We need a six-wheeled lunar rover prototype with a mast camera. Our navigation group will drive it in the indoor sand yard, and partner labs want to borrow it. We'll build two a year. It has to pass our 950 mm lab door, fit a lift 1.25 m deep, and weigh 60 kg. The cameras must see depth from at least 1 m above the ground, but for transport the whole thing has to come down below 750 mm without tools.

In the yard it should keep all six wheels on the ground with any one of them on a 130 mm stone, let 100 mm stones pass under the body, turn on the spot, climb 20° slopes and cover 150 m in an hour. It carries 5 kg of experiments on top. It also has to hold a 0.5 kg close-up imager looking straight down, within 100 mm of the ground and 250 mm ahead of its nose. Power is 24 V, 150 W on average, for 3 hours on a charge. Expect fine dust at room temperature. Anyone standing beside it must be able to stop all motion, and it must then hold on the slope. The software people are set up for PC/104 boards (90 x 96 mm) and C-mount lenses (1 inch x 32), so keep those.

We have our own saws, lathes, mills, a TIG bench and printers. Around us are sheet-metal and laser shops, foundries, moulders, a gear cutter, a board house, anodisers and painters, and the usual catalogue suppliers.

---

**What the yard asks**

The brief asks for 60 kg, but summing the pieces gives about 70 kg. I therefore load the structure with 75 kg including payloads: 736 N, or 123 N a wheel.

- Slope: 736 x sin 20° / 6 x 0.1 m = 4.2 N m a wheel.
- Uneven ground: one wheel carries twice its share, 245 N.
- Worst tilt: one side carries everything, 736 N.

**1. Six wheels on the ground without springs**

Sprung arms lose. To keep half the load on a wheel over 130 mm, the rate must be about 0.47 N/mm, and 123 N then sags it 260 mm. I use a rocker and a bogie on each side.

- The bogie swings its rear wheel 35° down and 32° up. The worst case is the middle wheel on the stone, which takes about 29°.
- The bogie pivot is 150 mm high and 214 mm ahead of the rear axle. The rear wheel would have to push with 214/150 = 1.4 times its load to lift the middle one.
- Four module 2 mitre gears inside the body link the rockers. A balance bar would cross the deck where the payload and the stowed mast lie.
- The 25 mm half-shafts are 42CrMo4. With 736 N at the wheel, the keyway sees 736 x 113 mm / 1,250 mm³ = 67 MPa.
- Legs are 28 x 28 x 2 tube. At a lightening hole, 245 N x 419 mm / 1,290 mm³ = 80 MPa, a third of 6061-T6's yield.

**2. Turning without ploughing**

Skid steering at a friction of 0.8 needs 0.8 x 123 x 2 x (0.588 + 0.340) = 183 N m. The wheels give 223 N m at their rating, so little is left and odometry suffers. I steer the four corners by ±72°; turning on the spot takes 65° in front and 52° behind. The wheel stands 101 mm outboard of its steering axis, so dragging it round braked takes 0.8 x 123 x 0.101 = 10 N m.

**3. One sealed drive for fourteen joints**

Six wheels, four steering axes, the mast hinge and three arm joints share one cartridge: a 26 mm gearmotor, a size 14 strain wave set at 100:1, two 6810 bearings and a lip seal against dust. The outer hub changes from joint to joint, and so do the motor's power and planetary stage. On the steering drives the seal plate also carries the stop rim. The gearmotor gives 0.28 N m x 100 x 0.6 = 17 N m; the reducer bears 14 N m on average and 36 at peak.

| Axis | Needs | Rated / peak, N m |
|---|---|---|
| Wheel | 4.2 | 10 / 20 |
| Steering | 10 | 14 / 30 |
| Mast hinge | 4.5 kg x g x 0.25 m x 0.67 = 7.4 | 14 / 30 |
| Shoulder | 2.5 payload + about 7.4 links | 14 / 30 |
| Head tilt | 1 kg x g x 0.05 m = 0.5 | 2 / 3 |

The arm's base and the pan joint turn about upright axes and carry little weight torque on level ground. The elbow carries less than the shoulder. Pan uses the wheel's motor and reducer (10 / 20 N m); the wrist uses the tilt motor.

Wheels are 200 mm: 20 N m pushes with 200 N, well above a wheel's own load. At 300 mm that falls to 133 N. The wheel's mid-plane lies between its two bearings, so its weight hardly tilts them.

**4. A mast that lies down by itself**

The mast rises 660 mm above the deck, and only 270 mm is free when stowed. A telescope would need three stages with cables inside. A plain cross hinge needs a fork, or puts the mast beside its one-sided drive. I tilt the hinge along a cube's diagonal: it crosses the mast's axis, and a 120° turn lays the mast straight back onto a saddle. The price is three pieces with a slanting face. A hardened pin in an arc slot stops the mast upright.

The head pans ±171° and tilts 60° down and 30° up. Its two cameras stand 148 mm apart; two more on a low bar, 160 mm apart, watch the near ground.

**5. The imager ahead of the nose**

An arm with base, shoulder, elbow and wrist stows across the front, below the floor's level. With its base at 50° and its forearm level, the imager hangs 499 x sin 50° - 61 x cos 50° = 343 mm ahead of the base axis. That is 303 mm ahead of the nose, with the lens about 75 mm up.

**6. A body from flat plates**

The floor, deck, side plates and cross members are laser-cut 6061. The cross members and the rear plate have threads in their edges, so two a year need no tooling. The nose and the battery tub are bent 5052. The tub hangs below the floor and drops out with the battery.

**7. Power, stopping and leads**

The 24 V, 25 Ah LiFePO4 pack holds 600 Wh; 20 Ah would give 480 / 150 = 3.2 h when new and fall short with age. At 290 x 156 x 92 mm it leaves 3 mm on either side in the tub.

Three stop buttons and the computer's watchdog sit in series with the contactor's coil. One button is on the rear wall, which alone would be over 1 m from someone at the right front wheel; the others are on either side of the deck near the front. Opening any of them cuts the motor rail and sets the brakes on the wheels, the steering, the mast hinge, the pan joint and the arm's base, shoulder and elbow, which hold 20 N m a joint. On the slope a braked wheel turns its steering with 42 N x 0.101 m = 4.2 N m, too much to leave to the gears' drag, so the steering has the arm's braked motors. Head tilt and wrist have no brake: whether their gears' drag holds the head's 0.5 N m and the imager with the rail dead has to be measured before release. If it doesn't, both need braked motors.

Four six-axis controllers hang on CAN. Trunk cables leave through the floor to junctions on the rockers and arm post, and through the deck to one on the knuckle, with slack loops at moving joints. A flat cable rolls round the pan joint.

**Making**

- Turned: wheels, sleeves, drive hubs, shafts, axle tubes, drums. A sleeve's bearing seats and reducer recess are cut in one chucking.
- Milled: leg fittings, axle boxes, yoke, knuckle.
- Sawn and jig-drilled: leg, mast and arm tubes, arm post.
- Laser-cut: body plates, camera bar; nose and tub are also bent.
- Welded: the upper arm, whose drums are bored afterwards.
- Turned acetal: the two bands round the mast joints.
- Board house: the power board.
- Bought: gearmotors, strain wave sets, mitre gears, bearings, seals, cameras, battery, controllers, PC/104 stack, switches, connectors, fasteners.

**Assembly and service**

1. Build and seal the cartridges, then the wheel corners.
2. Bond and screw the legs; pin the bogies to the rockers.
3. Screw the frame to the floor; fit differential, pinions and axle tubes.
4. Fit the electronics and the tub.
5. Hang the arm, key on the rockers and hang the corners.
6. Lay the harness inside the body and close the deck; screw on the finished mast.
7. Lay the outer harness, sweep every joint and test the stop circuit.

For service the mast unplugs and unscrews whole, then the deck lifts off.

**Check against the brief**

- Width 950 mm: met, 854. Length 1.25 m: met, about 1.13 m.
- Mass 60 kg: missed, about 70 kg, of which the larger battery and the steering brakes are 1.5: can you accept that, or which function may go?
- Cameras above 1 m: met, 1,115 mm. Stowed below 750 mm: met, about 660 mm over the hinge motor's lead.
- Six wheels down on a 130 mm stone: met, 29° of 35°. Driving up it is to be tested; I estimate it needs a grip of about 0.85. That is above the 0.8 I use for turning, so a sheer stone is likely to stop it until the wheels get deeper grousers or a larger diameter.
- 100 mm stones under the body: met, 124 mm under the arm's base motor. Beside the wheels, the corner boxes hang to 68 mm and the middle wheels' brackets to about 60.
- Turning on the spot: met, 65° of the steering's 72°. Speed: met, 5 rpm x 0.628 m = 188 m/h.
- 20° slope: met on torque, 4.2 of 10 N m; grip in sand to be tested.
- 5 kg on the deck: met, 12 N on each of four spacers. Even all 49 N amid the deck's longest bay, on a strip as wide as the payload plate, gives 49 N x 356 mm / 4 / 147 mm³ = 30 MPa of 6061-T6's 240. Imager: met, 303 mm.
- 3 hours: met with a new pack, 600 / 150 = 4 h. Not shown with an aged pack: at 80% it still holds 24 x 25 x 0.8 = 480 Wh, and 480 / 150 = 3.2 h leaves little for the protection board's cut-off. A discharge test must set when to replace it.
- 150 W on average: open. The listed electronics take 33 W and a 20° climb 13 W at the wheels; the losses in motors, controllers and brakes are still to be added.
- Stop and hold: reach met, holding to be tested. The farthest place along the wheels' outer faces, between the right middle and rear wheels, is √(257² + 460²) = 527 mm from a button. The brakes give 20 N m against 4.2 at a wheel and 4.2 at its steering.
- Fine dust: to be tested. The fourteen drives have lip seals and the fan's air is filtered; the pan, tilt and wrist joints have no lip seal, and need one if dust reaches their gears.
- PC/104 and C-mount: met, 90 x 96 mm boards and 1 inch x 32 threads.

Three limits rest on software. A rear corner lifted beyond about 34° by rocker and bogie together would hit the body if steered, so it is kept straight beyond 30°. The arm's base goes past 50° only with the wheels braked and the left rocker level or lower in front, and never past 75°: at 90° the upper arm would graze the left steering motor, whose brake brings its top to 268 mm. The mast folds only with the head panned to 90°, or the head's end would hit the deck.

design.py (build123d, millimetres) builds the pieces and their assembly, and ends with product, the parts list, where each made piece names the folder of its shop programs. Its other words: bodies: what moves as one, the first standing still; joins: how the copies of a body hold; joints: a tree, each at 0 in the pose drawn; stops: copies that meet at the end of a range; couples: gears, screws, belts and cables; rolls: how it runs on the floor; cables: drawn only; order: each copy with the way it comes from, and how far; show: about six seconds of the product at work; along: threaded on before the wire is fixed; carries: the load of its use; yearly: how many are made in a year; spec: the ratings, loads, sizes and flows of such a product; drives: what moves each axis; tools: tool points with their payload; tolerances: datums, sizes and fits that matter, by piece. Part 1 of 5:

FILE: design.py
"""Six-wheeled lunar rover prototype: rocker-bogie suspension, folding stereo mast and a stowed instrument arm."""

import math
from collections import defaultdict
from functools import cache

from build123d import *


X, Y, Z = Vector(1, 0, 0), Vector(0, 1, 0), Vector(0, 0, 1)
STANDING = (Align.CENTER, Align.CENTER, Align.MIN)
PITCH = {2.5: 0.45, 3: 0.5, 4: 0.7, 5: 0.8, 6: 1.0}  # ISO coarse threads
CLEAR = {2.5: 2.9, 3: 3.4, 4: 4.5, 5: 5.5, 6: 6.6}  # ISO 273 clearance holes
SUNK = 2.24  # ISO 10642 head across, per thread diameter
LEAD = 0.5  # lead-in chamfer
PLAY = 0.04  # off a machined pilot
TIGHT = 0.01  # over size on a pressed bearing seat (k5), under size on a sliding one
RAW = 0.35  # play against a tube as it is drawn


def sind(a):
    return math.sin(math.radians(a))


def cosd(a):
    return math.cos(math.radians(a))


def polar(r, a, z=0):
    return Vector(r * cosd(a), r * sind(a), z)


def circle_of(d, count, z=0, start=0):
    return [polar(d / 2, start + 360 * k / count, z) for k in range(count)]


def corners_of(x, y, z=0):
    return [Vector(i * x, j * y, z) for i in (1, -1) for j in (1, -1)]


def shifted(spots, by):
    return [Vector(s) + by for s in spots]


# Drive cartridge, along its axis from the sleeve's mounting face
MOTOR_D, MOTOR_FACE, MOTOR_PILOT, MOTOR_PCD, SHAFT_D, SHAFT_FLAT = 26, 22, 13, 20, 6, 2.5
MOTOR_LONG = 100
SLEEVE_D, SLEEVE_BORE, SLEEVE_PILOT, SLEEVE_PCD, SLEEVE_WEB = 45, 27, 30, 38, 4
RACE_BORE, RACE_D, RACE_W = 50, 65, 7  # bearing 6810
RACE_AT, RACE_INNER_SHOULDER, RACE_OUTER_SHOULDER = (12, 27), 54, 60.5
SPLINE_AT, SPLINE_D, SPLINE_T, SPLINE_PILOT, SPLINE_PCD = 35, 50, 6, 38, 44  # size 14 strain wave set
FLEX_L, FLEX_D, FLEX_BOSS, FLEX_BOSS_T, FLEX_PCD, REDUCTION = 23.5, 35.6, 23, 2.4, 17, 100  # CSG-14: 28.5 long with the wave generator's hub
FLEX_END, FLEX_POCKET, WAVE_WEB, WAVE_HUB = SPLINE_AT + FLEX_L, 1, 3, 5
HUB_D, HUB_START, HUB_STEP, HUB_END, NOSE_D, NOSE_PCD = 76, 10, 50, 72.5, 48, 36
SEAL_D, SEAL_W, SEAL_PLATE_T, SEAL_PCD = 52, 4, 5, 71
SLEEVE_SCREWS = circle_of(SLEEVE_PCD, 4, 0, 45)
MOTOR_SCREWS = circle_of(MOTOR_PCD, 3, MOTOR_FACE)
SPLINE_SCREWS = circle_of(SPLINE_PCD, 8, SPLINE_AT, 22.5)
FLEX_SCREWS = circle_of(FLEX_PCD, 6, FLEX_END)
SEAL_SCREWS = circle_of(SEAL_PCD, 4, HUB_START, 45)
NOSE_SCREWS = circle_of(NOSE_PCD, 4, HUB_END, 45)
DOWEL_D, DOWEL_SLIP, DOWEL_IN, DOWEL_OUT = 4, 4.05, 6, 4  # clocks a flange and carries its torque, pressed into one side and a slip fit in the other
SLEEVE_DOWEL, NOSE_DOWEL = X * (SLEEVE_PCD / 2), Vector(17, 0, HUB_END)

# Small gearmotor of the tilt and the wrist, and the wall that carries it
SMALL_D, SMALL_PILOT, SMALL_PCD, SMALL_SHAFT, SMALL_WALL, SMALL_HEAD, SMALL_LONG = 28, 10, 22, 32, 20, 18, 59
SMALL_RACE_D, SMALL_RACE_W, SMALL_SINK = 13, 5, 4  # bearing 686
SMALL_SCREWS = circle_of(SMALL_PCD, 3, 0, 0)

# Wheels
WHEEL_D, WHEEL_W, WHEEL_CROWN, WHEEL_SKIN_D, WHEEL_BORE, WHEEL_WEB = 200, 112, 4, 189, 183, 4
GROUSERS, GROUSER_GAP, TRACK, TREAD_HOLE_D, TREAD_HOLE_AT = 20, 25, 742, 20, -45
WHEEL_FLANGE_D, WHEEL_FLANGE_T, WHEEL_PCD, WEB_HOLE_D, WEB_HOLE_PCD = 94, 8, 82, 25, 138
WHEEL_SCREWS = circle_of(WHEEL_PCD, 6, HUB_STEP)
AXLE_Z = WHEEL_D / 2

# Steering corners; an axle's own frame has z outboard from the leg's plane and x up
LEG_X, LEG_Z, STEER_Z = 270, 219, 190
BOX_W, BOX_H, BOX_CORNER, BOX_SMALL_CORNER, BOX_ROOM, BOX_WALL = 80, 64, 14, 6, 47, 12
BOX_SCREW_Y, BOX_SCREW_Z, BOX_SCREW_GRIP = 30, 20, 22
BLOCK_L, BLOCK_H, BLOCK_W, BLOCK_EARS, BLOCK_EAR_T = 40, 52, 44, 64, 6
BLOCK_SCREWS = corners_of(18, 27)
COVER_W, COVER_T, COVER_SCREWS, PLUG_THREAD = 50, 2, corners_of(21, 21), 12
WHEEL_MOUNT = BOX_W / 2 + BLOCK_L
WHEEL_MID = TRACK / 2 - LEG_X - WHEEL_MOUNT
HOUSING_END = STEER_Z - AXLE_Z - BOX_H / 2
HEAD_RING_D, HEAD_RING_Z, HEAD_RING_TOP, HEAD_SEAT, HEAD_REACH = 54, 14, 28, 22, 34
HOUSING_DOWEL, TIE_MOUNT = Vector(0, 31, HOUSING_END), (18, 18, 1.5)
STEER_SWING, STOP_RIM_BORE, STOP_RIM_H, STOP_LUG_W = 72, 56, 10, 12  # a lug under the leg head runs in a gap of the rim

# Legs; a fitting's own frame has x to the rear, y up and z across
TUBE, TUBE_WALL, TUBE_HOLE = 28, 2, 10
STUB, STUB_L, STUB_LEAD, STUB_SCREWS = TUBE - 2 * TUBE_WALL - RAW, 30, 1, (8, 22)
LEG_SLOPE, ROCKER_Z, ROCKER_SWING = 35, 405, 20
BOGIE_DROP, BOGIE_LIFT = 35, 32  # the rear wheel's swing down and up: all wheels stay on the ground with one raised 150
ROCKER_ARM = (ROCKER_Z - LEG_Z) / sind(LEG_SLOPE)
KNEE_Y = -ROCKER_ARM * cosd(LEG_SLOPE)
MIDDLE_AXLE_Y, REAR_AXLE_Y = 96, 436
# The bogie's pivot lies low and well ahead of the rear wheel, whose push would have to be 1.4 times its load to lift the middle wheel
BOGIE_Z, REAR_SLOPE, NECK_SLOPE = 150, 49, 55
REAR_ARM = (ROCKER_Z - BOGIE_Z) / sind(REAR_SLOPE)
BOGIE_Y = REAR_ARM * cosd(REAR_SLOPE)
BOGIE_ARM = math.hypot(BOGIE_Y - MIDDLE_AXLE_Y, BOGIE_Z - AXLE_Z)
BOGIE_SLOPE = math.degrees(math.asin((BOGIE_Z - AXLE_Z) / BOGIE_ARM))
ROCKER_TUBE, ROCKER_REAR_TUBE, FRONT_TUBE, BOGIE_FRONT_TUBE, BOGIE_REAR_TUBE, PLUG_L = 234, 190, 126, 62, 114, 58
SHOULDER, BOGIE_SHOULDER = (ROCKER_ARM - ROCKER_TUBE) / 2, 38  # from a pivot to its tube
CHEEK_SHOULDER = REAR_ARM - SHOULDER - ROCKER_REAR_TUBE - PLUG_L
BOGIE_REAR_SHOULDER = REAR_AXLE_Y - BOGIE_Y - HEAD_REACH - BOGIE_REAR_TUBE
BRACKET_SHOULDER = BOGIE_ARM - BOGIE_SHOULDER - BOGIE_FRONT_TUBE
ROCKER_TUBE_HOLES, FRONT_TUBE_HOLES = (14, 44, 74, 104, 134), (14, 40, 86, 112)
KNEE_FACE, KNEE_W, KNEE_H, KNEE_L, KNEE_LUG = 8, 78, 50, 32, 33
LEG_DRUM_D, LEG_DRUM_L, LEG_DRUM_PILOT, LEG_DRUM_SINK, LEG_DRUM_PCD = 56, 58, 32, 8, 42
LEG_DRUM_SCREWS, LEG_DRUM_DOWEL = circle_of(LEG_DRUM_PCD, 4), polar(LEG_DRUM_PCD / 2, 45)
FRONT_Y = KNEE_Y - KNEE_FACE - LEG_DRUM_L - FRONT_TUBE - HEAD_REACH
ROCKER_HUB_D, ROCKER_HUB_W, ROCKER_PIN_R, ROCKER_PIN_D, ROCKER_PIN_OUT = 76, 36, 31, 8, 9
BOGIE_HUB_D, BOGIE_BOSS_D, BOGIE_BOSS_W, BOGIE_STOP_R, BOGIE_STOP_D = 56, 20, 40, 22, 6
BOGIE_STOP_AT = (BOGIE_DROP - BOGIE_LIFT) / 2 - REAR_SLOPE
BOGIE_PIN_D, BOGIE_RACE_D, BOGIE_RACE_W, CHEEK_D, CHEEK_T = 15, 32, 9, 62, 15  # bearing 6002
BOGIE_FLOAT, CHEEK_SCREWS, CHEEK_DOWELS, CHEEK_DOWEL_D, CHEEK_DOWEL_L = 0.1, (20, 38), (7, 51), 6, 50
BRACKET_L, BRACKET_W = 56, 66
CLIP_LOOP = Vector(0, 15, 8.5)
JUNCTION_AT, JUNCTION_SIZE, JUNCTION_PITCH, PLUG_H = {"front": 173, "rear": 120}, (40, 28, 18), 50, 6
TRUNK_PLUG, TRUNK_PLUGS, BRANCH_PLUGS = (8, 26), [X * 4.7, X * -4.7], corners_of(14.7, 7)
RIVET_NUT_D, RIVET_NUT_HEAD = 5, 0.8

# Differential, along each shaft from its centre
GEAR_MODULE, GEAR_TEETH, GEAR_FACE, GEAR_BORE, GEAR_FRONT, GEAR_BACK, GEAR_BACKLASH = 2, 26, 10, 20, 20.2, 45, 0.15
AXLE_D, AXLE_RACE_D, AXLE_RACE_W, AXLE_COLLAR = 25, 47, 12, 31  # bearing 6005
AXLE_FLOAT = 0.2  # end play in the outer seat: the gear is drawn against its shaft's shoulder, never against the bearings
AXLE_TUBE_D, AXLE_TUBE_BORE, AXLE_FLANGE_D, AXLE_PCD, AXLE_SINK = 56, 43, 92, 76, 11
AXLE_END = LEG_X - ROCKER_HUB_W / 2 - 3
GEAR_KEY, GEAR_KEY_AT, ROCKER_KEY = (6, 6, 16, 3.5), 33, (8, 7, 25, 4)  # DIN 6885: width, height, length, seat depth
CASE_W, CASE_H, CASE_ROOM, CASE_LID_T, CASE_BOTTOM_T, CARRIER_END, CARRIER_FLANGE_D = 116, 72, 86, 4, 2, 79, 84
CARRIER_SCREWS, LID_SCREWS, SENSOR_PITCH, WASHER_T = corners_of(31, 18), corners_of(49, 49), 54, 4

# Body
BODY_W, NOSE_Y, TAIL_Y, BODY_CORNER, FLOOR_Z, DECK_Z = 460, -255, 425, 60, 345, 480
SKIN_T, FLOOR_T, DECK_T, SIDE_T, MEMBER_T, REAR_T = 2, 4, 3, 6, 8, 6
FRAME_Z = FLOOR_Z + FLOOR_T
FRAME_H = DECK_Z - DECK_T - FRAME_Z
SIDE_X = BODY_W / 2 - SKIN_T
FRAME_X = SIDE_X - SIDE_T
MEMBER_Y = (-183, -(CASE_W + MEMBER_T) / 2, (CASE_W + MEMBER_T) / 2)
REAR_Y, NOSE_RETURN = TAIL_Y - 7, 23
MEMBER_ENDS, REAR_ENDS = (24, 104), (14, 64, 114)  # screw heights in the side plates
MEMBER_FEET, REAR_FEET, MEMBER_TOPS, REAR_TOPS = (-200, -45, 45, 200), (-200, -70, 70, 200), (-218, 218), (-205, 0, 205)
TUB_W, TUB_FRONT, TUB_BACK, TUB_Z, TUB_FLANGE = 300, -118, 230, 240, 24
TUB_SCREWS = [Vector(i * (TUB_W / 2 + 15), y, 0) for i in (1, -1) for y in (-84, 0, 80)]
BATTERY, BATTERY_SCREWS = (290, 156, 92), corners_of(100, 55)
FAN_AT, FAN_D, FAN_T, FAN_HOLE, FAN_SCREWS = Vector(-62, TUB_FRONT, 292), 76, 12, 56, circle_of(67, 4, 0, 45)
PANEL_HOLE = 22  # IEC 60947 panel hole
REAR_UNITS = {"Stop button": (60, 90), "Main switch": (-60, 90), "Charging socket": (0, 50)}
BUSH_HOLE, GROMMET_HOLE, GROMMET_BORE = 16, 14, 11  # a finished lead's 10 mm plug passes both

# Electronics: name, size, centre and heading
CONTROLLER, COMPUTER, CONVERTER, RADIO = (130, 76, 30), (104, 100, 74), (80, 54, 24), (70, 48, 22)
CONTACTOR, FUSE_HOLDER, INERTIAL = (48, 42, 48), (50, 24, 26), (38, 38, 20)
EAR, EAR_T = 6, 4
UNITS = [
    ("Servo controller", CONTROLLER, (142, 165), 90), ("Servo controller", CONTROLLER, (-142, 165), 90),
    ("Servo controller", CONTROLLER, (-95, -136), 0), ("Servo controller", CONTROLLER, (95, -136), 0),
    ("Computer", COMPUTER, (0, 165), 0), ("Converter", CONVERTER, (-160, 355), 0), ("Radio", RADIO, (160, 365), 0),
    ("Contactor", CONTACTOR, (140, 295), 0)]
FUSE_AT = Vector(-60, 150, 0)  # in the tub, beside the battery's terminals
BOARD_AT, BOARD, BOARD_SCREWS, STANDOFF = Vector(0, 300, 0), (160, 100, 1.6), [Vector(x, y, 0) for x in (-75, 0, 75) for y in (-45, 45)], 12
BOARD_PLUGS = {"battery": (-62, 8), "contactor": (62, 8), "converter": (-58, 32), "stop button": (20, 38), "coil": (52, 38), "computer": (-14, 38), "start": (35, 38), "front stops": (62, -15),
               **{f"controller {k}": (x, -38) for k, x in enumerate((-48, -16, 16, 48))}}
FLOOR_BUSHES = {"left front": (200, -110), "right front": (-200, -110), "left rear": (205, 105), "right rear": (-205, 105),
                "plus": (-88, 125), "minus": (-88, 165), "arm": (196, -84), "fan": (0, -130)}

# Deck fittings
DECK_COVERS, DECK_COVER_D, DECK_COVER_T, DECK_COVER_HOLE, DECK_COVER_PITCH = [(i * 150, 365) for i in (1, -1)], 54, 2.5, 34, 44
DECK_STOPS = [(i * 170, -208) for i in (1, -1)]  # stop buttons within reach from either side
PAYLOAD_AT, PAYLOAD_PLATE, PAYLOAD_GAP, PAYLOAD_SCREWS = Vector(165, 22, 0), (98, 150, 5), 8, corners_of(40, 66)
TIE_AT, TIE_SPAN, TIE_BLOCK, TIE_D, TIE_Z, TIE_GRIP = Vector(-128, 50, 0), 84, (18, 24, 22), 14, 12.5, 7
ANTENNAS, ANTENNA_L, ANTENNA_LEAN = ((198, 292), (-210, 240)), 150, 10
SUN_AT, SUN_PITCH = Vector(207, 250, 0), 22
REST_Y, REST_T, REST_H, REST_FEET, STOW_SWITCH_X = 225, 8, 66, (-84, 40), -91
DECK_BUSHES = {"mast": (84, -28), "stow switch": (-98, 252)}
BAR_Y, BAR, BAR_DIP, BAR_BASE, BAR_FOOT_X, BAR_FOOT_W = -246, (214, 48, 4), 20, 160, 48, 14
BAR_SCREWS, BAR_FOOT_SCREWS = (14, 30), (16, 28)
CAMERA, CAMERA_RING, CAMERA_SCREWS, C_MOUNT = (40, 40, 30), (40, 9), corners_of(17, 17), 25.4  # C-mount, 1 inch x 32
TRIPOD_BLOCK, TRIPOD_AT = (14, 16, 6), 14

# Mast: the hinge's axis is a diagonal of the cube, so a third of a turn lays the mast straight back
MAST_Y, FOLD_Z, FOLD_MOUNT, FOLD_SWING = -140, 572.5, 38, 120
FOLD_POINT, FOLD_AXIS = Vector(0, MAST_Y, FOLD_Z), Vector(1, 1, 1).normalized()
FOLD_LEAN = math.degrees(math.acos(FOLD_AXIS.Z))
FOLD_DISC_D, FOLD_DISC, FOLD_RING, FOLD_BAND_D, BAND_WALL = 170, (52, 60), (17, 22), 144, 6
FOLD_SCREWS = [Vector(x, j * y, FOLD_DISC[1]) for x, y in ((-42, 10), (61, 5.5)) for j in (1, -1)]
FOLD_BAND_SCREWS, FOLD_RING_SCREWS = circle_of(FOLD_BAND_D - BAND_WALL, 4, FOLD_DISC[0], 45), circle_of(92, 3, FOLD_RING[0], 60)
FOLD_PIN_R, FOLD_PIN_D, FOLD_PIN_L, FOLD_SLOT_W, FOLD_SLOT_T, FOLD_OVERRUN = 52, 8, 60, 9, 5, 2  # stops the mast upright and just past its saddle
FOLD_PIN_FOOT = FOLD_DISC[0] + FOLD_SLOT_T - 0.5 - FOLD_PIN_L
BASE_T, BASE_SCREW_X, BASE_GLAND = 6, ((100, -100), (38, -60)), Vector(44, -166, 0)  # front and rear screws, where a straight driver passes hinge and head
COLUMN_D, COLUMN_RIB, COLUMN_RIB_W, COLUMN_SCREWS = 62, 49, 22, circle_of(46, 4, 0, 45)
COLUMN_TOP = FOLD_POINT + FOLD_AXIS * (FOLD_MOUNT - FOLD_DISC[1])
COLUMN_H = COLUMN_TOP.Z - DECK_Z - BASE_T
KNUCKLE_D, KNUCKLE_OFFSET, KNUCKLE_Z, KNUCKLE_WEB = 104, 8, 535, 10
KNUCKLE_FLAT, KNUCKLE_FLAT_H = 49.5, 64  # for the mast's junction
PAN_Z, PAN_DISC_D, PAN_DISC_T, PAN_PILOT, PAN_RACE_AT, PAN_BAND_D, PAN_SWING = 660, 144, 4, 40, (7, 22), 108, 171
PAN_POST_SCREWS = [polar(43, a) for a in (15, 75, 145, -55)]
PAN_BAND_SCREWS, PAN_ADAPTER_SCREWS, PAN_FLANGE_SCREWS = circle_of(PAN_BAND_D - BAND_WALL, 3, 0, 110), circle_of(40, 4, 0, 45), circle_of(130, 8, 0, 22.5)
PAN_FLANGE_Z, PAN_FLANGE_T, PAN_FLEX_Z, PAN_POST_BORE = 32, 6, 38, 30
PAN_DOWEL, PAN_INDEX_AT, PAN_INDEX_W = Vector(20, 0, PAN_RACE_AT[1] + RACE_W), -50, 3.4
PAN_STOP_AT, PAN_STOP_R, PAN_STOP_H, PAN_STOP_EAR, PAN_EAR_AT, PAN_PIN_D, PAN_PIN_L = -107, 62, 18, 2.5, -14, 6, 16
PAN_STOP_W = 2 * PAN_STOP_R * sind(180 - PAN_SWING) - PAN_PIN_D - 0.2
RIBBON_T, RIBBON_W, RIBBON_IN, RIBBON_LOOP, RIBBON_OUT = 0.8, 18, 90, 250, 140  # the flat cable: thickness, width, and where it enters, doubles back and leaves
RIBBON_GAP, RIBBON_BEND = 30, 3  # its way through the pan band, and its bend there
MAST_D, MAST_WALL, MAST_FOOT_H, MAST_SPIGOT, MAST_TUBE_TOP, MAST_PORT_Z, MAST_PORT_D = 66, 2, 44, 16, 945, 42, 24
MAST_SEAT_D, MAST_SEAT_L, MAST_FOOT_SCREWS, MAST_TOP_SCREW = 62.5, 26, (7, 19), 10  # the tube unscrews from its foot and bares the pan motor
MAST_NECK_D, COLLAR_NECK, COLLAR_D, COLLAR_H, COLLAR_PILOT, YOKE_SCREWS = 64, 40, 70, 65, 28, corners_of(22, 12)

# Head, from the tilt axis
TILT_Z, YOKE_X, YOKE_DEPTH, YOKE_BASE, YOKE_CORNER = 1064, 71, 40, 20, 11
YOKE_FOOT = MAST_TUBE_TOP + COLLAR_H - TILT_Z
HEAD_ARM_T, HEAD_ARM_W, HEAD_LUG, HEAD_SCREW_Y = 10, 24, 4, 17
HEAD_ARM_X = YOKE_X + 1
HEAD_L, HEAD_DEPTH, HEAD_H, HEAD_WALL, HEAD_FLOOR, HEAD_FRONT, HEAD_CAP_T, HEAD_BASE, HEAD_PORT_X = 194, 60, 50, 4, 26, -34, 3, 148, 38
HEAD_CAP_SCREW = 6  # from the tube's end, in its back wall
TILT_SWITCH, TILT_SWITCH_AT, TILT_SWITCH_SCREWS = (26, 12, 8), 28.5, [X * -1, X * 8]

# Arm
ARM_BASE, SHOULDER_AT, UPPER_ARM, ELBOW_OPEN = Vector(184, -215, 202), Vector(105, -208, 286), 282, 27
ARM_POST_AT, ARM_POST, ARM_PLATE_T, ARM_POST_SCREWS = Vector(190, -157, 0), (36, 28), 12, corners_of(11, 7)
BACKING_X, BACKING_L, BACKING_H, BACKING_SCREWS = (174, 220), 38, 14, (188, 214)
TURRET_D, TURRET_WEB, TURRET_EAR = 58, 6, 27
ARM_DRUM_D, ARM_DRUM_END, ARM_DRUM_WEB, DRUM_CAP_T, ARM_TUBE_D, ARM_TUBE_AT = 60, 97.5, 6, 2.5, 38, 74
GUARD_D, GUARD_T, GUARD_RIM, GUARD_SCREWS = 108, 3, 14, circle_of(68, 6, HUB_STEP, 30)
ARM_DRUM_START = HUB_STEP + GUARD_T + 0.5
FOREARM_D, FOREARM_WALL, FOREARM_AT, ROOT_BLOCK, ROOT_SOCKET, ROOT_JUNCTION = 32, 1.5, 14, (60, 98), 30, 62
WRIST_FACE, WRIST_BORE, WRIST_SPIGOT, WRIST_HUB_L, WRIST_FLAT, WRIST_SCREWS = 218, 29.5, 10, 33, 12, (12, 21)
NOSE_RING_SCREWS = circle_of(FOREARM_D, 3, WRIST_SPIGOT / 2, 60)
TOOL_REACH, TOOL_T, TOOL_HEAD, TOOL_NECK = 76, 6, 50, 16
FOREARM_PORT, ARM_JUNCTION_Z = 26, 38
ARM_CLIPS, ARM_CLIP_TILT, PUSH_HOLE, PUSH_LOOP = (107, 197), 40, 6.5, 6  # hold the trunk behind the upper arm; their holes drain it in the anodising bath
ARM_REST, BUFFER_L = (44, 14, 74), 10
ARM_REST_Y = SHOULDER_AT.Y - ARM_TUBE_AT + ARM_TUBE_D / 2 + BUFFER_L + ARM_REST[1] / 2


# Features that many pieces share

def outline(corners, plane=Plane.XY):
    """A sketch through corners (u, v), or (u, v, radius) where one is rounded."""
    with BuildSketch(plane) as sketch:
        Polygon(*[c[:2] for c in corners], align=None)
        for u, v, radius in (c for c in corners if len(c) > 2):
            fillet(sketch.vertices().sort_by_distance((u, v, 0))[0], radius)
    return sketch.sketch


def half(corners):
    """Half the section of a round piece through corners (diameter, z), or (diameter, z, chamfer)."""
    points = [Vector(c[0] / 2, c[1]) for c in corners]
    broken = []
    for k, (point, corner) in enumerate(zip(points, corners)):
        neighbours = (points[k - 1], points[(k + 1) % len(points)])
        broken += [point + (n - point).normalized() * corner[2] for n in neighbours] if len(corner) > 2 else [point]
    return outline([(p.X, p.Y) for p in broken], Plane.XZ)


def arc_slot(r, middle, swing, width, z):
    """The sketch of a slot at radius r that runs swing degrees to either side of middle."""
    with BuildSketch(Plane.XY.offset(z)) as sketch:
        SlotArc(Edge.make_circle(r, start_angle=middle - swing, end_angle=middle + swing), width)
    return sketch.sketch


def block(x0, x1, y0, y1, z0, z1, mode=Mode.ADD):
    with Locations(((x0 + x1) / 2, (y0 + y1) / 2, (z0 + z1) / 2)):
        Box(abs(x1 - x0), abs(y1 - y0), abs(z1 - z0), mode=mode)


def post(spots, way, d, length, mode=Mode.ADD):
    with Locations(*[Plane(Vector(s), z_dir=way) for s in spots]):
        Cylinder(d / 2, length, align=STANDING, mode=mode)


def drill(spots, way, d, depth):
    post(spots, way, d, depth, Mode.SUBTRACT)


def funnel(spots, way, mouth, d):
    with Locations(*[Plane(Vector(s), z_dir=way) for s in spots]):
        Cone(mouth / 2, d / 2, (mouth - d) / 2, align=STANDING, mode=Mode.SUBTRACT)


def seat(spot, way, d, depth):
    """A bore with a lead-in."""
    drill([spot], way, d, depth)
    funnel([spot], way, d + 2 * LEAD, d)


def tap(spots, way, m, reach):
    """Blind threads for screws that reach so far in."""
    thread = math.ceil(2 * (reach + 1.5 * PITCH[m]) + 0.2) / 2
    drill(spots, way, m, thread)
    drill(spots, way, m - PITCH[m], thread + 2 * PITCH[m])


def dowel_hole(spots, way, reach=DOWEL_OUT, d=DOWEL_SLIP):
    """Reamed, for a dowel that reaches so far in."""
    drill(spots, way, d, reach + 1.5)
    funnel(spots, way, DOWEL_D + 0.6, d)


def countersink(spots, way, m, depth):
    drill(spots, way, CLEAR[m], depth)
    funnel(spots, way, SUNK * m, CLEAR[m])


def moved(place, spots):
    return [(place * Pos(Vector(s))).position for s in spots]


def turned(place, way):
    return (place * Pos(Vector(way))).position - place.position


def frame(origin, z, x):
    return Plane(Vector(origin), x_dir=x, z_dir=z).location


def ears(size):
    return [Vector(i * (size[0] / 2 + EAR), 0, 0) for i in (1, -1)]


def pair(pitch, z=0, angle=0):
    return circle_of(pitch, 2, z, angle)


# Drive cartridge

def reducer_seat(level):
    """The corners of the recess that takes circular spline and gearmotor; level turns a place on the cartridge's axis into the piece's z."""
    web = MOTOR_FACE + SLEEVE_WEB
    return [(SPLINE_PILOT, level(SPLINE_AT), LEAD), (SPLINE_PILOT, level(SPLINE_AT - 2.5)), (34, level(SPLINE_AT - 2.5)), (34, level(web)),
            (MOTOR_PILOT, level(web)), (MOTOR_PILOT, level(MOTOR_FACE), LEAD)]


def make_drive_sleeve():
    race, rear, front = RACE_BORE + TIGHT, RACE_AT[0] + RACE_W, RACE_AT[1]
    with BuildPart() as sleeve:
        revolve(half([(SLEEVE_BORE, -2), (SLEEVE_PILOT - PLAY, -2, LEAD), (SLEEVE_PILOT - PLAY, 0), (SLEEVE_D, 0, LEAD), (SLEEVE_D, RACE_AT[0] - 1),
                      (race, RACE_AT[0] - 1, LEAD), (race, rear), (RACE_INNER_SHOULDER, rear), (RACE_INNER_SHOULDER, front), (race, front),
                      (race, SPLINE_AT, LEAD), *reducer_seat(lambda z: z), (SLEEVE_BORE, MOTOR_FACE)]), Axis.Z)
        tap(SLEEVE_SCREWS, Z, 4, 10)
        dowel_hole([SLEEVE_DOWEL], Z, DOWEL_IN, DOWEL_D)
        tap(SPLINE_SCREWS, -Z, 3, 6)
        drill(MOTOR_SCREWS, Z, CLEAR[3], SLEEVE_WEB)
    return sleeve.part


def make_race_spacer():
    """Between the outer rings of a pair of bearings."""
    width, outside = RACE_AT[1] - RACE_AT[0] - RACE_W, RACE_D - 0.1
    with BuildPart() as spacer:
        revolve(half([(RACE_OUTER_SHOULDER, 0), (outside, 0, 0.3), (outside, width, 0.3), (RACE_OUTER_SHOULDER, width)]), Axis.Z)
    return spacer.part


def seal_section(rim):
    """rim runs from the plate's outer face to its edge."""
    face, spigot, land = HUB_START - SEAL_PLATE_T, RACE_D - PLAY, SLEEVE_D + 1
    return half([(land, face), *rim, (HUB_D, HUB_START), (spigot, HUB_START), (spigot, RACE_AT[0], LEAD), (RACE_OUTER_SHOULDER, RACE_AT[0]),
                 (RACE_OUTER_SHOULDER, HUB_START), (SEAL_D, HUB_START, LEAD), (SEAL_D, HUB_START - SEAL_W), (land, HUB_START - SEAL_W)])


def make_seal_plate():
    with BuildPart() as plate:
        revolve(seal_section([(HUB_D, HUB_START - SEAL_PLATE_T, 0.3)]), Axis.Z)
        drill(SEAL_SCREWS, -Z, CLEAR[2.5], SEAL_PLATE_T)
    return plate.part


def stop_plate_blank():
    face = HUB_START - SEAL_PLATE_T
    with BuildPart() as blank:
        revolve(seal_section([(STOP_RIM_BORE, face), (STOP_RIM_BORE, face - STOP_RIM_H, LEAD), (HUB_D, face - STOP_RIM_H)]), Axis.Z)
    return blank.part


def make_stop_plate():
    """The seal plate of a steering drive. The gap in its rim faces the leg, at -y, and ends the swing."""
    face, width = HUB_START - SEAL_PLATE_T, STOP_LUG_W + 0.1
    left, right = (arm_points(way * STEER_SWING - 90, 0, HUB_D, width) for way in (1, -1))
    with BuildPart() as plate:
        add(stop_plate_blank())
        extrude(outline([*right[:2], (0, -2 * HUB_D), *left[2:]], Plane.XY.offset(face)), STOP_RIM_H, -Z, mode=Mode.SUBTRACT)
        drill(SEAL_SCREWS, -Z, CLEAR[2.5], SEAL_PLATE_T + STOP_RIM_H)
    return plate.part


def hub_section(outside):
    """Every hub has the same inside and the same nose; outside runs from the open end to the nose's root."""
    shoulder, floor, spline = RACE_AT[1] + RACE_W, FLEX_END - FLEX_POCKET, SPLINE_AT + SPLINE_T + 5
    return half([(RACE_D, HUB_START, LEAD), *outside, (NOSE_D - PLAY, outside[-1][1]), (NOSE_D - PLAY, HUB_END, 0.8), (0, HUB_END), (0, FLEX_END),
                 (FLEX_BOSS, FLEX_END), (FLEX_BOSS, floor, LEAD), (39, floor), (39, spline), (53, spline), (53, shoulder + 1.5),
                 (RACE_OUTER_SHOULDER, shoulder + 1.5), (RACE_OUTER_SHOULDER, shoulder), (RACE_D, shoulder)])


def hub_holes():
    tap(SEAL_SCREWS, Z, 2.5, 5)
    drill(FLEX_SCREWS, Z, 4, HUB_END - FLEX_END)


def make_wheel_hub():
    back = HUB_STEP - WHEEL_FLANGE_T
    with BuildPart() as hub:
        revolve(hub_section([(HUB_D, HUB_START, 0.3), (HUB_D, back), (WHEEL_FLANGE_D, back, LEAD), (WHEEL_FLANGE_D, HUB_STEP, LEAD)]), Axis.Z)
        hub_holes()
        drill(WHEEL_SCREWS, -Z, 5, WHEEL_FLANGE_T)
    return hub.part


def make_arm_hub():
    with BuildPart() as hub:
        revolve(hub_section([(HUB_D, HUB_START, 0.3), (HUB_D, HUB_STEP, LEAD)]), Axis.Z)
        hub_holes()
        tap(NOSE_SCREWS, -Z, 4, 10)
        dowel_hole([NOSE_DOWEL], -Z, DOWEL_IN, DOWEL_D)
        tap(GUARD_SCREWS, -Z, 3, 5)
    return hub.part


def make_fold_hub():
    (inner, outer), travel = FOLD_DISC, FOLD_SWING + FOLD_OVERRUN
    spare = math.degrees((FOLD_SLOT_W - FOLD_PIN_D - 0.1) / 2 / FOLD_PIN_R)
    with BuildPart() as hub:
        revolve(hub_section([(HUB_D, HUB_START, 0.3), (HUB_D, inner), (FOLD_DISC_D, inner, LEAD), (FOLD_DISC_D, outer, LEAD)]), Axis.Z)
        hub_holes()
        drill(FOLD_SCREWS, -Z, CLEAR[4], outer - inner)
        drill(FOLD_BAND_SCREWS, Z, CLEAR[3], outer - inner)
        extrude(arc_slot(FOLD_PIN_R, travel / 2, travel / 2 - spare, FOLD_SLOT_W, inner), FOLD_SLOT_T, Z, mode=Mode.SUBTRACT)
    return hub.part


def octagon(width, back, front, plane):
    """A square with its two corners at -u cut by back and those at +u by front."""
    h = width / 2
    return outline([(h, front - h), (h, h - front), (h - front, h), (back - h, h), (-h, h - back), (-h, back - h), (back - h, -h), (h - front, -h)], plane)


def steering_blank():
    with BuildPart() as blank:
        revolve(hub_section([(98, HUB_START), (98, HOUSING_END)]), Axis.Z)
    return blank.part


def make_steering_housing():
    with BuildPart() as housing:
        add(steering_blank())
        extrude(octagon(BOX_W, BOX_CORNER, BOX_CORNER, Plane.XY), HUB_END, Z, mode=Mode.INTERSECT)
        hub_holes()
        tap(corners_of(BOX_SCREW_Z, BOX_SCREW_Y, HOUSING_END), -Z, 4, 8)
        dowel_hole([HOUSING_DOWEL], -Z, DOWEL_IN, DOWEL_D)
    return housing.part


# Wheels and what carries them

def wheel_blank():
    """Crowned drum with a web for the hub."""
    start, end, edge = WHEEL_MID - WHEEL_W / 2, WHEEL_MID + WHEEL_W / 2, WHEEL_D / 2 - WHEEL_CROWN
    bore, pilot, web = WHEEL_BORE / 2, NOSE_D / 2, HUB_STEP + WHEEL_WEB
    with BuildPart() as blank:
        with BuildSketch(Plane.XZ):
            with BuildLine():
                ThreePointArc((edge, start), (WHEEL_D / 2, WHEEL_MID), (edge, end))
                Polyline((edge, end), (bore + LEAD, end), (bore, end - LEAD), (bore, web + 2), (bore - 2, web), (pilot, web), (pilot, HUB_STEP + LEAD),
                         (pilot + LEAD, HUB_STEP), (bore - 2, HUB_STEP), (bore, HUB_STEP - 2), (bore, start + LEAD), (bore + LEAD, start), (edge, start))
            make_face()
        revolve(axis=Axis.Z)
    return blank.part


def make_wheel():
    with BuildPart() as wheel:
        add(wheel_blank())
        with Locations((0, 0, WHEEL_MID)), PolarLocations(WHEEL_SKIN_D / 2 + 5, GROUSERS, 180 / GROUSERS):
            Box(10, GROUSER_GAP, WHEEL_W, mode=Mode.SUBTRACT)
        drill(WHEEL_SCREWS, Z, CLEAR[5], WHEEL_WEB)
        drill(circle_of(WEB_HOLE_PCD, 12, HUB_STEP, 15), Z, WEB_HOLE_D, WHEEL_WEB)
        drill([polar(WHEEL_D / 2, TREAD_HOLE_AT, WHEEL_MID)], -polar(1, TREAD_HOLE_AT), TREAD_HOLE_D, WHEEL_D - WHEEL_BORE)
    return wheel.part


def axle_seat(back):
    """The room for a wheel motor's tail, open at z = back, and the face that the axle block is screwed to."""
    face = BOX_W / 2
    drill([(0, 0, back)], Z, BOX_ROOM, face - BOX_WALL - back)
    seat((0, 0, face), -Z, SLEEVE_PILOT, BOX_WALL)
    drill(shifted(SLEEVE_SCREWS, Z * face), -Z, CLEAR[4], BOX_WALL)
    tap(shifted(BLOCK_SCREWS, Z * face), -Z, 4, 6)
    tap(shifted(COVER_SCREWS, Z * back), Z, 3, 6)


def box_screws(x):
    return [Vector(x, s.Y, s.X) for s in corners_of(BOX_SCREW_Z, BOX_SCREW_Y)]


def make_axle_box():
    top = BOX_H / 2
    with BuildPart() as box:
        extrude(octagon(BOX_W, BOX_CORNER, BOX_SMALL_CORNER, Plane((-top, 0, 0), x_dir=Z, z_dir=X)), BOX_H, X)
        axle_seat(-BOX_W / 2)
        seat((top, 0, 0), -X, NOSE_D, HUB_END - HOUSING_END + 1)
        drill(box_screws(top), -X, CLEAR[4], BOX_H)
        drill(box_screws(-top), X, 8, BOX_H - BOX_SCREW_GRIP)
        dowel_hole([(top, side * HOUSING_DOWEL.Y, 0) for side in (1, -1)], -X)  # one for either hand
    return box.part


def make_axle_block():
    with BuildPart() as spacer:
        with BuildSketch():
            RectangleRounded(BLOCK_H, BLOCK_EARS, 3)
        extrude(amount=BLOCK_EAR_T)
        with BuildSketch():
            RectangleRounded(BLOCK_H, BLOCK_W, 4)
        extrude(amount=BLOCK_L)
        revolve(half([(0, 0), (0, -2), (SLEEVE_PILOT - PLAY, -2, LEAD), (SLEEVE_PILOT - PLAY, 0)]), Axis.Z)
        drill([(0, 0, -2)], Z, SLEEVE_BORE, BLOCK_L + 2)
        seat((0, 0, BLOCK_L), -Z, SLEEVE_PILOT, 3)
        drill(SLEEVE_SCREWS, Z, CLEAR[4], BLOCK_L)
        dowel_hole([SLEEVE_DOWEL + Z * BLOCK_L], -Z)
        drill(BLOCK_SCREWS, Z, CLEAR[4], BLOCK_EAR_T)
    return spacer.part


def make_box_cover():
    with BuildPart() as cover:
        with BuildSketch():
            RectangleRounded(COVER_W, COVER_W, 2)
        extrude(amount=COVER_T)
        drill(COVER_SCREWS, Z, CLEAR[3], COVER_T)
        drill([(0, 0, 0)], Z, PLUG_THREAD + 0.3, COVER_T)
    return cover.part


# Legs

def arm_points(angle, start, end, width):
    """The corners of a straight arm that leaves the origin at angle."""
    return [tuple(polar(r, angle) + polar(side * width / 2, angle + 90))[:2] for r, side in ((start, -1), (end, -1), (end, 1), (start, 1))]


def stub_end():
    """Along z, from just behind its shoulder."""
    with BuildPart() as end:
        block(-STUB / 2, STUB / 2, -STUB / 2, STUB / 2, -1, STUB_L)
        chamfer(end.edges().group_by(Axis.Z)[-1], STUB_LEAD)
    return end.part


def stub(angle, shoulder, through=False, origin=Vector()):
    """A square stub for a leg tube, with a thread from either side."""
    add(frame(origin + polar(shoulder, angle), polar(1, angle), Z) * stub_end())
    for along, side in zip(STUB_SCREWS, (1, -1)):
        spot = [origin + polar(shoulder + along, angle, side * STUB / 2)]
        if through:
            drill(spot, Z * -side, 5, STUB)
        else:
            tap(spot, Z * -side, 5, 10)


def forked(d, arms):
    """The sketch of a round hub whose arms (angle, shoulder) run into it with a radius."""
    with BuildSketch(Plane.XY.offset(-TUBE / 2)) as sketch:
        Circle(d / 2)
        for angle, shoulder in arms:
            Polygon(*arm_points(angle, 0, shoulder, STUB), align=None)
        roots = [v for v in sketch.vertices() if abs(Vector(v).length - d / 2) < 0.01 and any(abs(Vector(v).get_angle(polar(1, a))) < 30 for a, _ in arms)]
        fillet([v for v in roots if abs(v.Y) > 0.01], 6.5)
    return sketch.sketch


def make_rocker_hub():
    arms, (width, height, _, depth) = [(-REAR_SLOPE, SHOULDER), (180 + LEG_SLOPE, SHOULDER)], ROCKER_KEY
    side = ROCKER_HUB_W / 2
    with BuildPart() as hub:
        extrude(forked(ROCKER_HUB_D, arms), TUBE, Z)
        post([(0, 0, -side)], Z, ROCKER_HUB_D, ROCKER_HUB_W)
        for arm in arms:
            stub(*arm, through=True)
        seat((0, 0, side), -Z, AXLE_D, ROCKER_HUB_W)
        funnel([(0, 0, -side)], Z, AXLE_D + 2 * LEAD, AXLE_D)
        block(-width / 2, width / 2, 0, AXLE_D / 2 + height - depth + 0.3, -side, side, Mode.SUBTRACT)
        drill([(0, -ROCKER_PIN_R, -side)], Z, ROCKER_PIN_D - 2 * TIGHT, ROCKER_HUB_W)  # for the stop pin, which stands out on the body's side
        drill([polar(26, a, side) for a in (25, 155)], -Z, 14, ROCKER_HUB_W)  # lightening holes
    return hub.part


def make_bogie_hub():
    """One arm runs down to the middle wheel; a neck climbs over the rear wheel's sweep to the level tube."""
    front, side, rise, h = (180 + BOGIE_SLOPE, BOGIE_SHOULDER), BOGIE_BOSS_W / 2, LEG_Z - BOGIE_Z, STUB / 2
    bend, mitre = rise / math.tan(math.radians(NECK_SLOPE)), h * math.tan(math.radians(NECK_SLOPE / 2))
    root = arm_points(NECK_SLOPE, 0, BOGIE_SHOULDER, STUB)
    with BuildPart() as hub:
        extrude(forked(BOGIE_HUB_D, [front, (NECK_SLOPE, BOGIE_SHOULDER)]), TUBE, Z)
        extrude(outline([root[1], (bend + mitre, rise - h, 8.5), (BOGIE_REAR_SHOULDER, rise - h), (BOGIE_REAR_SHOULDER, rise + h), (bend - mitre, rise + h, 25), root[2]],
                        Plane.XY.offset(-TUBE / 2)), TUBE, Z)
        post([(0, 0, -side)], Z, BOGIE_BOSS_D, BOGIE_BOSS_W)
        stub(*front)
        stub(0, BOGIE_REAR_SHOULDER, origin=Y * rise)
        seat((0, 0, side), -Z, BOGIE_PIN_D, BOGIE_BOSS_W)
        funnel([(0, 0, -side)], Z, BOGIE_PIN_D + 2 * LEAD, BOGIE_PIN_D)
        drill([polar(BOGIE_STOP_R, BOGIE_STOP_AT, side)], -Z, BOGIE_STOP_D, BOGIE_BOSS_W)
    return hub.part


def cheek_screws(z):
    return [Vector(CHEEK_SHOULDER + along, 0, z) for along in CHEEK_SCREWS]


def make_bogie_cheek():
    """Inner face at z = 0, x toward the rocker."""
    end = CHEEK_SHOULDER + PLUG_L
    with BuildPart() as cheek:
        with BuildSketch() as sketch:
            Circle(CHEEK_D / 2)
            Polygon(*arm_points(0, 0, end, TUBE), align=None)
            fillet([v for v in sketch.vertices() if 0 < v.X < CHEEK_SHOULDER and abs(v.Y) > 1], 15)
            fillet(sketch.vertices().group_by(Axis.X)[-1], 5)
        extrude(amount=CHEEK_T)
        block(-CHEEK_D, CHEEK_SHOULDER, -CHEEK_D, CHEEK_D, 0, 1, Mode.SUBTRACT)
        seat((0, 0, CHEEK_T), -Z, BOGIE_RACE_D, BOGIE_RACE_W + BOGIE_FLOAT)
        drill([(0, 0, 0)], Z, 27, CHEEK_T)
        extrude(arc_slot(BOGIE_STOP_R, 180, (BOGIE_DROP + BOGIE_LIFT) / 2, BOGIE_STOP_D + 0.2, 0), 5, Z, mode=Mode.SUBTRACT)
        drill(cheek_screws(0), Z, CLEAR[5], CHEEK_T)
        drill(cheek_screws(CHEEK_T), -Z, 9.5, 6)
        for along in CHEEK_DOWELS:
            seat((CHEEK_SHOULDER + along, 0, 0), Z, CHEEK_DOWEL_D, CHEEK_T)
        tap(pair(SENSOR_PITCH, CHEEK_T, 90), -Z, 3, 5)
    return cheek.part


def make_tube_plug():
    """Its stub along x; both cheeks are dowelled and screwed to the milled faces of its head."""
    with BuildPart() as plug:
        block(-PLUG_L, 0, -TUBE / 2, TUBE / 2, -TUBE / 2, TUBE / 2)
        fillet(plug.edges().filter_by(Axis.Z).group_by(Axis.X)[0], 5)
        stub(0, 0)
        drill([(along - PLUG_L, 0, -TUBE / 2) for along in CHEEK_SCREWS], Z, 5, TUBE)
        for along in CHEEK_DOWELS:
            seat((along - PLUG_L, 0, TUBE / 2), -Z, CHEEK_DOWEL_D, TUBE)
    return plug.part


def make_leg_knee():
    """Origin where the level and the sloping leg meet; the drum is screwed to its front."""
    front, back, top = -KNEE_FACE, KNEE_L - KNEE_FACE, KNEE_H / 2
    lower, upper = (polar(SHOULDER, LEG_SLOPE) + polar(side * STUB / 2, LEG_SLOPE + 90) for side in (-1, 1))
    rise = math.tan(math.radians(LEG_SLOPE))
    with BuildPart() as knee:
        with BuildSketch(Plane.XY.offset(-KNEE_W / 2)):
            with Locations(((front + back) / 2, 0)):
                RectangleRounded(KNEE_L, KNEE_H, 2)
        extrude(amount=KNEE_W)
        extrude(outline([(front + 2, 0), (back, -top + 2), (back, lower.Y - (lower.X - back) * rise, 8.5), (lower.X, lower.Y), (upper.X, upper.Y),
                         (upper.X - (upper.Y - KNEE_LUG) / rise, KNEE_LUG, 8.5), (front, KNEE_LUG, 3), (front, 0)], Plane.XY.offset(-TUBE / 2)), TUBE, Z)
        stub(LEG_SLOPE, SHOULDER)
        seat((front, 0, 0), X, LEG_DRUM_PILOT, 14)
        tap([(front, s.X, s.Y) for s in LEG_DRUM_SCREWS], X, 4, 10)
        dowel_hole([(front, -LEG_DRUM_DOWEL.Y, -LEG_DRUM_DOWEL.X)], X)
    return knee.part


def leg_drum_blank():
    neck = 34
    with BuildPart() as blank:
        revolve(half([(26, -3), (LEG_DRUM_PILOT - PLAY, -3, LEAD), (LEG_DRUM_PILOT - PLAY, 0), (LEG_DRUM_D - 4, 0), (LEG_DRUM_D - 4, 6), (LEG_DRUM_D, 6, 1),
                      (LEG_DRUM_D, LEG_DRUM_L, 2), (neck, LEG_DRUM_L), (neck, LEG_DRUM_L + STUB_L), (0, LEG_DRUM_L + STUB_L), (0, LEG_DRUM_L - 10), (26, LEG_DRUM_L - 10)]), Axis.Z)
    return blank.part


def make_leg_drum():
    """A bolted coupling."""
    with BuildPart() as drum:
        add(leg_drum_blank())
        with BuildSketch(Plane.XY.offset(LEG_DRUM_L)):
            Circle(LEG_DRUM_D / 2)
        extrude(amount=STUB_L, mode=Mode.SUBTRACT)
        add(Pos(0, 0, LEG_DRUM_L) * stub_end())
        for along, side in zip(STUB_SCREWS, (-1, 1)):
            tap([(side * STUB / 2, 0, LEG_DRUM_L + along)], X * -side, 5, 10)
        drill(LEG_DRUM_SCREWS, Z, CLEAR[4], LEG_DRUM_L)
        drill(shifted(LEG_DRUM_SCREWS, Z * LEG_DRUM_L), -Z, 8, LEG_DRUM_SINK)
        dowel_hole([LEG_DRUM_DOWEL], Z, DOWEL_IN, DOWEL_D)
    return drum.part


def make_leg_head():
    """Stands on the steering sleeve at z = 0, its stub along x."""
    level = LEG_Z - STEER_Z
    with BuildPart() as head:
        with BuildSketch() as foot:
            Circle(SLEEVE_D / 2)
            Polygon(*arm_points(0, 0, HEAD_REACH, STOP_LUG_W), align=None)
            fillet([v for v in foot.vertices() if 0 < v.X < HEAD_REACH - 1 and abs(v.Y) > 1], 4.5)
        extrude(amount=HEAD_RING_Z + 1)
        with BuildSketch(Plane.XY.offset(HEAD_RING_Z + 1)) as sketch:
            Circle(HEAD_RING_D / 2)
            Polygon(*arm_points(0, 0, HEAD_REACH, STUB), align=None)
            fillet([v for v in sketch.vertices() if 0 < v.X < HEAD_REACH - 1 and abs(v.Y) > 1], 6.5)
        extrude(amount=TUBE)
        block(-HEAD_RING_D, 18, -HEAD_RING_D, HEAD_RING_D, HEAD_RING_TOP, level + TUBE, Mode.SUBTRACT)
        add(frame((HEAD_REACH, 0, level), X, Z) * stub_end())
        drill([(0, 0, HEAD_SEAT)], Z, BOX_ROOM, TUBE)
        seat((0, 0, 0), Z, SLEEVE_PILOT, HEAD_SEAT)
        drill(SLEEVE_SCREWS, Z, CLEAR[4], HEAD_SEAT)
        dowel_hole([Y * -SLEEVE_DOWEL.X], Z)
        for along, side in zip(STUB_SCREWS, (1, -1)):
            tap([(HEAD_REACH + along, side * STUB / 2, level)], Y * -side, 5, 10)
    return head.part


def make_middle_bracket():
    """In the axle's frame, its stub along x."""
    end, wide = BRACKET_L / 2, BRACKET_W / 2
    with BuildPart() as bracket:
        with BuildSketch(Plane.XY.offset(-TUBE / 2)):
            RectangleRounded(BRACKET_L, BRACKET_W, 5)
        extrude(amount=(TUBE + BOX_W) / 2)
        extrude(outline([(0, -wide), (end, -wide + 5), (end, -STUB / 2, 6.5), (BRACKET_SHOULDER, -STUB / 2), (BRACKET_SHOULDER, STUB / 2), (end, STUB / 2, 6.5),
                         (end, wide - 5), (0, wide)], Plane.XY.offset(-TUBE / 2)), TUBE, Z)
        stub(0, BRACKET_SHOULDER, through=True)
        axle_seat(-TUBE / 2)
    return bracket.part


def tube_screws(length, ends):
    """(x, side) of a leg tube's screws; ends gives the side of the outermost screw at either end."""
    return [(abs(origin - along), first * side) for origin, first in zip((0, length), ends) for along, side in zip(STUB_SCREWS, (1, -1))]


def leg_tube(length, ends, holes=(), junction=None):
    """Square tube along x with lightening holes from above."""
    with BuildPart() as tube:
        with BuildSketch(Plane.YZ):
            RectangleRounded(TUBE, TUBE, TUBE_WALL)
            Rectangle(TUBE - 2 * TUBE_WALL, TUBE - 2 * TUBE_WALL, mode=Mode.SUBTRACT)
        extrude(amount=length)
        for x, side in tube_screws(length, ends):
            drill([(x, 0, side * TUBE / 2)], Z * -side, CLEAR[5], TUBE_WALL)
        for x in holes:
            drill([(x, TUBE / 2, 0)], -Y, TUBE_HOLE, TUBE_WALL)
        if junction:
            drill([(JUNCTION_AT[junction] + s.X, TUBE / 2, 0) for s in pair(JUNCTION_PITCH)], -Y, RIVET_NUT_D + 0.1, TUBE_WALL)
    return tube.part


LEG_TUBES = {"Rocker front tube": (ROCKER_TUBE, (-1, -1)), "Rocker rear tube": (ROCKER_REAR_TUBE, (1, 1)), "Front leg tube": (FRONT_TUBE, (-1, 1)),
             "Bogie front tube": (BOGIE_FRONT_TUBE, (-1, 1)), "Bogie rear tube": (BOGIE_REAR_TUBE, (1, 1))}


def make_rocker_front_tube():
    return leg_tube(*LEG_TUBES["Rocker front tube"], ROCKER_TUBE_HOLES, "front")


def make_rocker_rear_tube():
    return leg_tube(*LEG_TUBES["Rocker rear tube"], ROCKER_TUBE_HOLES[:3], "rear")


def make_front_leg_tube():
    return leg_tube(*LEG_TUBES["Front leg tube"], FRONT_TUBE_HOLES)


def make_bogie_front_tube():
    return leg_tube(*LEG_TUBES["Bogie front tube"])


def make_bogie_rear_tube():
    return leg_tube(*LEG_TUBES["Bogie rear tube"], (BOGIE_REAR_TUBE / 2,))

# Differential and pivots

def key_outline(key, radius, z):
    """The sketch of a round-ended key, on the floor of its seat in a shaft of that radius."""
    width, _, length, depth = key
    with BuildSketch(Plane((radius - depth, 0, z), x_dir=Z, z_dir=X)) as sketch:
        SlotOverall(length, width)
    return sketch.sketch


def gear_end():
    """The corners of a shaft's end from the gear's washer to the first bearing."""
    start = GEAR_FRONT + 0.5
    return [(0, start), (GEAR_BORE - PLAY / 2, start, LEAD), (GEAR_BORE - PLAY / 2, GEAR_BACK), (AXLE_D - TIGHT, GEAR_BACK, LEAD)]


def make_half_shaft():
    collar, end = LEG_X - ROCKER_HUB_W / 2, LEG_X + ROCKER_HUB_W / 2 - 0.5
    with BuildPart() as shaft:
        revolve(half([*gear_end(), (AXLE_D - TIGHT, AXLE_END), (AXLE_COLLAR, AXLE_END), (AXLE_COLLAR, collar), (AXLE_D - PLAY / 2, collar),
                      (AXLE_D - PLAY / 2, end, LEAD), (0, end)]), Axis.Z)
        extrude(key_outline(GEAR_KEY, GEAR_BORE / 2, GEAR_KEY_AT), GEAR_KEY[1], X, mode=Mode.SUBTRACT)
        extrude(key_outline(ROCKER_KEY, AXLE_D / 2, LEG_X), ROCKER_KEY[1], X, mode=Mode.SUBTRACT)
        tap([(0, 0, GEAR_FRONT + 0.5)], Z, 6, 12)
        tap([(0, 0, end)], -Z, 6, 12)
    return shaft.part


def make_pinion_shaft():
    with BuildPart() as shaft:
        revolve(half([*gear_end(), (AXLE_D - TIGHT, CARRIER_END), (AXLE_COLLAR, CARRIER_END), (AXLE_COLLAR, CARRIER_END + WASHER_T, LEAD), (0, CARRIER_END + WASHER_T)]), Axis.Z)
        extrude(key_outline(GEAR_KEY, GEAR_BORE / 2, GEAR_KEY_AT), GEAR_KEY[1], X, mode=Mode.SUBTRACT)
        tap([(0, 0, GEAR_FRONT + 0.5)], Z, 6, 12)
        drill([(0, 0, CARRIER_END + WASHER_T)], -Z, 6.1, 3)  # for the sensor's magnet
    return shaft.part


def make_bogie_pin():
    face = TUBE / 2 + CHEEK_T
    with BuildPart() as pin:
        revolve(half([(0, 0.5 - face), (BOGIE_PIN_D - TIGHT, 0.5 - face, LEAD), (BOGIE_PIN_D - TIGHT, face), (BOGIE_BOSS_D, face),
                      (BOGIE_BOSS_D, face + WASHER_T, LEAD), (0, face + WASHER_T)]), Axis.Z)
        tap([(0, 0, 0.5 - face)], Z, 6, 12)
        drill([(0, 0, face + WASHER_T)], -Z, 6.1, 3)  # for the sensor's magnet
    return pin.part


def end_washer(d):
    with BuildPart() as washer:
        revolve(half([(0, 0), (d, 0), (d, WASHER_T, LEAD), (0, WASHER_T)]), Axis.Z)
        drill([(0, 0, 0)], Z, CLEAR[6], WASHER_T)
    return washer.part


def make_gear_washer():
    return end_washer(24)


def make_rocker_washer():
    return end_washer(40)


def make_bogie_washer():
    return end_washer(BOGIE_BOSS_D)


def bearing_shoulders(end):
    return GEAR_BACK + AXLE_RACE_W, end - AXLE_RACE_W - AXLE_FLOAT


def bearing_tube(flange_d, flange_at, end):
    """The section of a flanged tube with a 6005 seat at either end."""
    pilot = AXLE_TUBE_D - PLAY
    inner, outer = bearing_shoulders(end)
    return half([(AXLE_RACE_D, GEAR_BACK, LEAD), (pilot, GEAR_BACK, 1), (pilot, flange_at), (flange_d, flange_at, LEAD), (flange_d, end, 1), (AXLE_RACE_D, end, LEAD),
                 (AXLE_RACE_D, outer), (AXLE_TUBE_BORE, outer), (AXLE_TUBE_BORE, inner), (AXLE_RACE_D, inner)])


def make_axle_tube():
    screws = circle_of(AXLE_PCD, 4, AXLE_END, 45)
    with BuildPart() as tube:
        revolve(bearing_tube(AXLE_FLANGE_D, SIDE_X, AXLE_END), Axis.Z)
        extrude(arc_slot(ROCKER_PIN_R, 180, ROCKER_SWING, ROCKER_PIN_D + 0.2, AXLE_END), 7, -Z, mode=Mode.SUBTRACT)
        drill(screws, -Z, CLEAR[5], AXLE_END - SIDE_X)
        drill(screws, -Z, 9.5, AXLE_SINK)
    return tube.part


def make_pinion_carrier():
    flange = CASE_W / 2 + MEMBER_T
    with BuildPart() as carrier:
        revolve(bearing_tube(CARRIER_FLANGE_D, flange, CARRIER_END), Axis.Z)
        drill(shifted(CARRIER_SCREWS, Z * flange), Z, CLEAR[5], CARRIER_END - flange)
        tap(pair(SENSOR_PITCH, CARRIER_END, 90), -Z, 3, 5)
    return carrier.part


def make_differential_case():
    with BuildPart() as case:
        with BuildSketch():
            RectangleRounded(CASE_W, CASE_W, 6)
            RectangleRounded(CASE_ROOM, CASE_ROOM, 12, mode=Mode.SUBTRACT)
        extrude(amount=CASE_H / 2, both=True)
        for way in (X, -X, Y, -Y):
            seat(way * (CASE_W / 2), -way, AXLE_TUBE_D, CASE_W / 2)
        for side in (1, -1):
            tap([(s.X, side * CASE_W / 2, s.Y) for s in CARRIER_SCREWS], Y * -side, 5, 9)
            tap(shifted(LID_SCREWS, Z * (side * CASE_H / 2)), Z * -side, 4, 7)
    return case.part


def make_case_lid():
    with BuildPart() as lid:
        with BuildSketch():
            RectangleRounded(CASE_W - 2, CASE_W - 2, 6)
        extrude(amount=CASE_LID_T)
        drill(LID_SCREWS, Z, CLEAR[4], CASE_LID_T)
        drill(ears(INERTIAL), Z, 4, CASE_LID_T)
    return lid.part


def make_case_bottom():
    """Lid and bottom lie on liquid gasket, and the closed case is packed with grease."""
    with BuildPart() as bottom:
        with BuildSketch():
            RectangleRounded(CASE_W - 2, CASE_W - 2, 6)
        extrude(amount=CASE_BOTTOM_T)
        drill(LID_SCREWS, Z, CLEAR[4], CASE_BOTTOM_T)
    return bottom.part


# Body

def plan(inset, tail, radius):
    """The corners of the body seen from above, so far inside its skin."""
    side, nose, skew = BODY_W / 2 - inset, NOSE_Y + inset, inset * math.tan(math.radians(22.5))
    left = [(BODY_W / 2 - BODY_CORNER - skew, nose, radius), (side, NOSE_Y + BODY_CORNER + skew, radius), (side, tail)]
    return [*left, *((-c[0], *c[1:]) for c in reversed(left))]


def unit_place(unit, z):
    return Pos(*unit[2], z) * Rot(0, 0, unit[3])


def arm_rest_screws(z):
    return shifted(pair(28, z), Y * ARM_REST_Y)


def make_floor():
    with BuildPart() as floor:
        extrude(outline(plan(SKIN_T + 0.3, TAIL_Y, 2)), FLOOR_T, Z)
        with BuildSketch():  # the air way from the tub
            RectangleRounded(270, 92, 12)
        extrude(amount=FLOOR_T, mode=Mode.SUBTRACT)
        drill([*((x, y, 0) for x in MEMBER_FEET for y in MEMBER_Y), *arm_rest_screws(0)], Z, CLEAR[4], FLOOR_T)
        drill([(x, REAR_Y, 0) for x in REAR_FEET], Z, CLEAR[3], FLOOR_T)
        drill(shifted(ARM_POST_SCREWS, ARM_POST_AT), Z, CLEAR[5], FLOOR_T)
        drill([*TUB_SCREWS, *(s for unit in UNITS for s in moved(unit_place(unit, 0), ears(unit[1])))], Z, 4, FLOOR_T)
        drill(shifted(BOARD_SCREWS, BOARD_AT), Z, 4.2, FLOOR_T)
        drill(FLOOR_BUSHES.values(), Z, BUSH_HOLE, FLOOR_T)
    return floor.part


def bar_frame():
    """The camera bar: z is the line of sight, y runs up the bar from its lower edge, and its back lies at z = 0."""
    return frame((0, BAR_Y, DECK_Z + 2), (0, -cosd(BAR_DIP), -sind(BAR_DIP)), X)


def bar_foot_screws(z):
    return [Vector(i * BAR_FOOT_X, BAR_Y + along, z) for i in (1, -1) for along in BAR_FOOT_SCREWS]


def base_screws(z):
    return [Vector(x, y, z) for row, y in zip(BASE_SCREW_X, MEMBER_Y) for x in row]
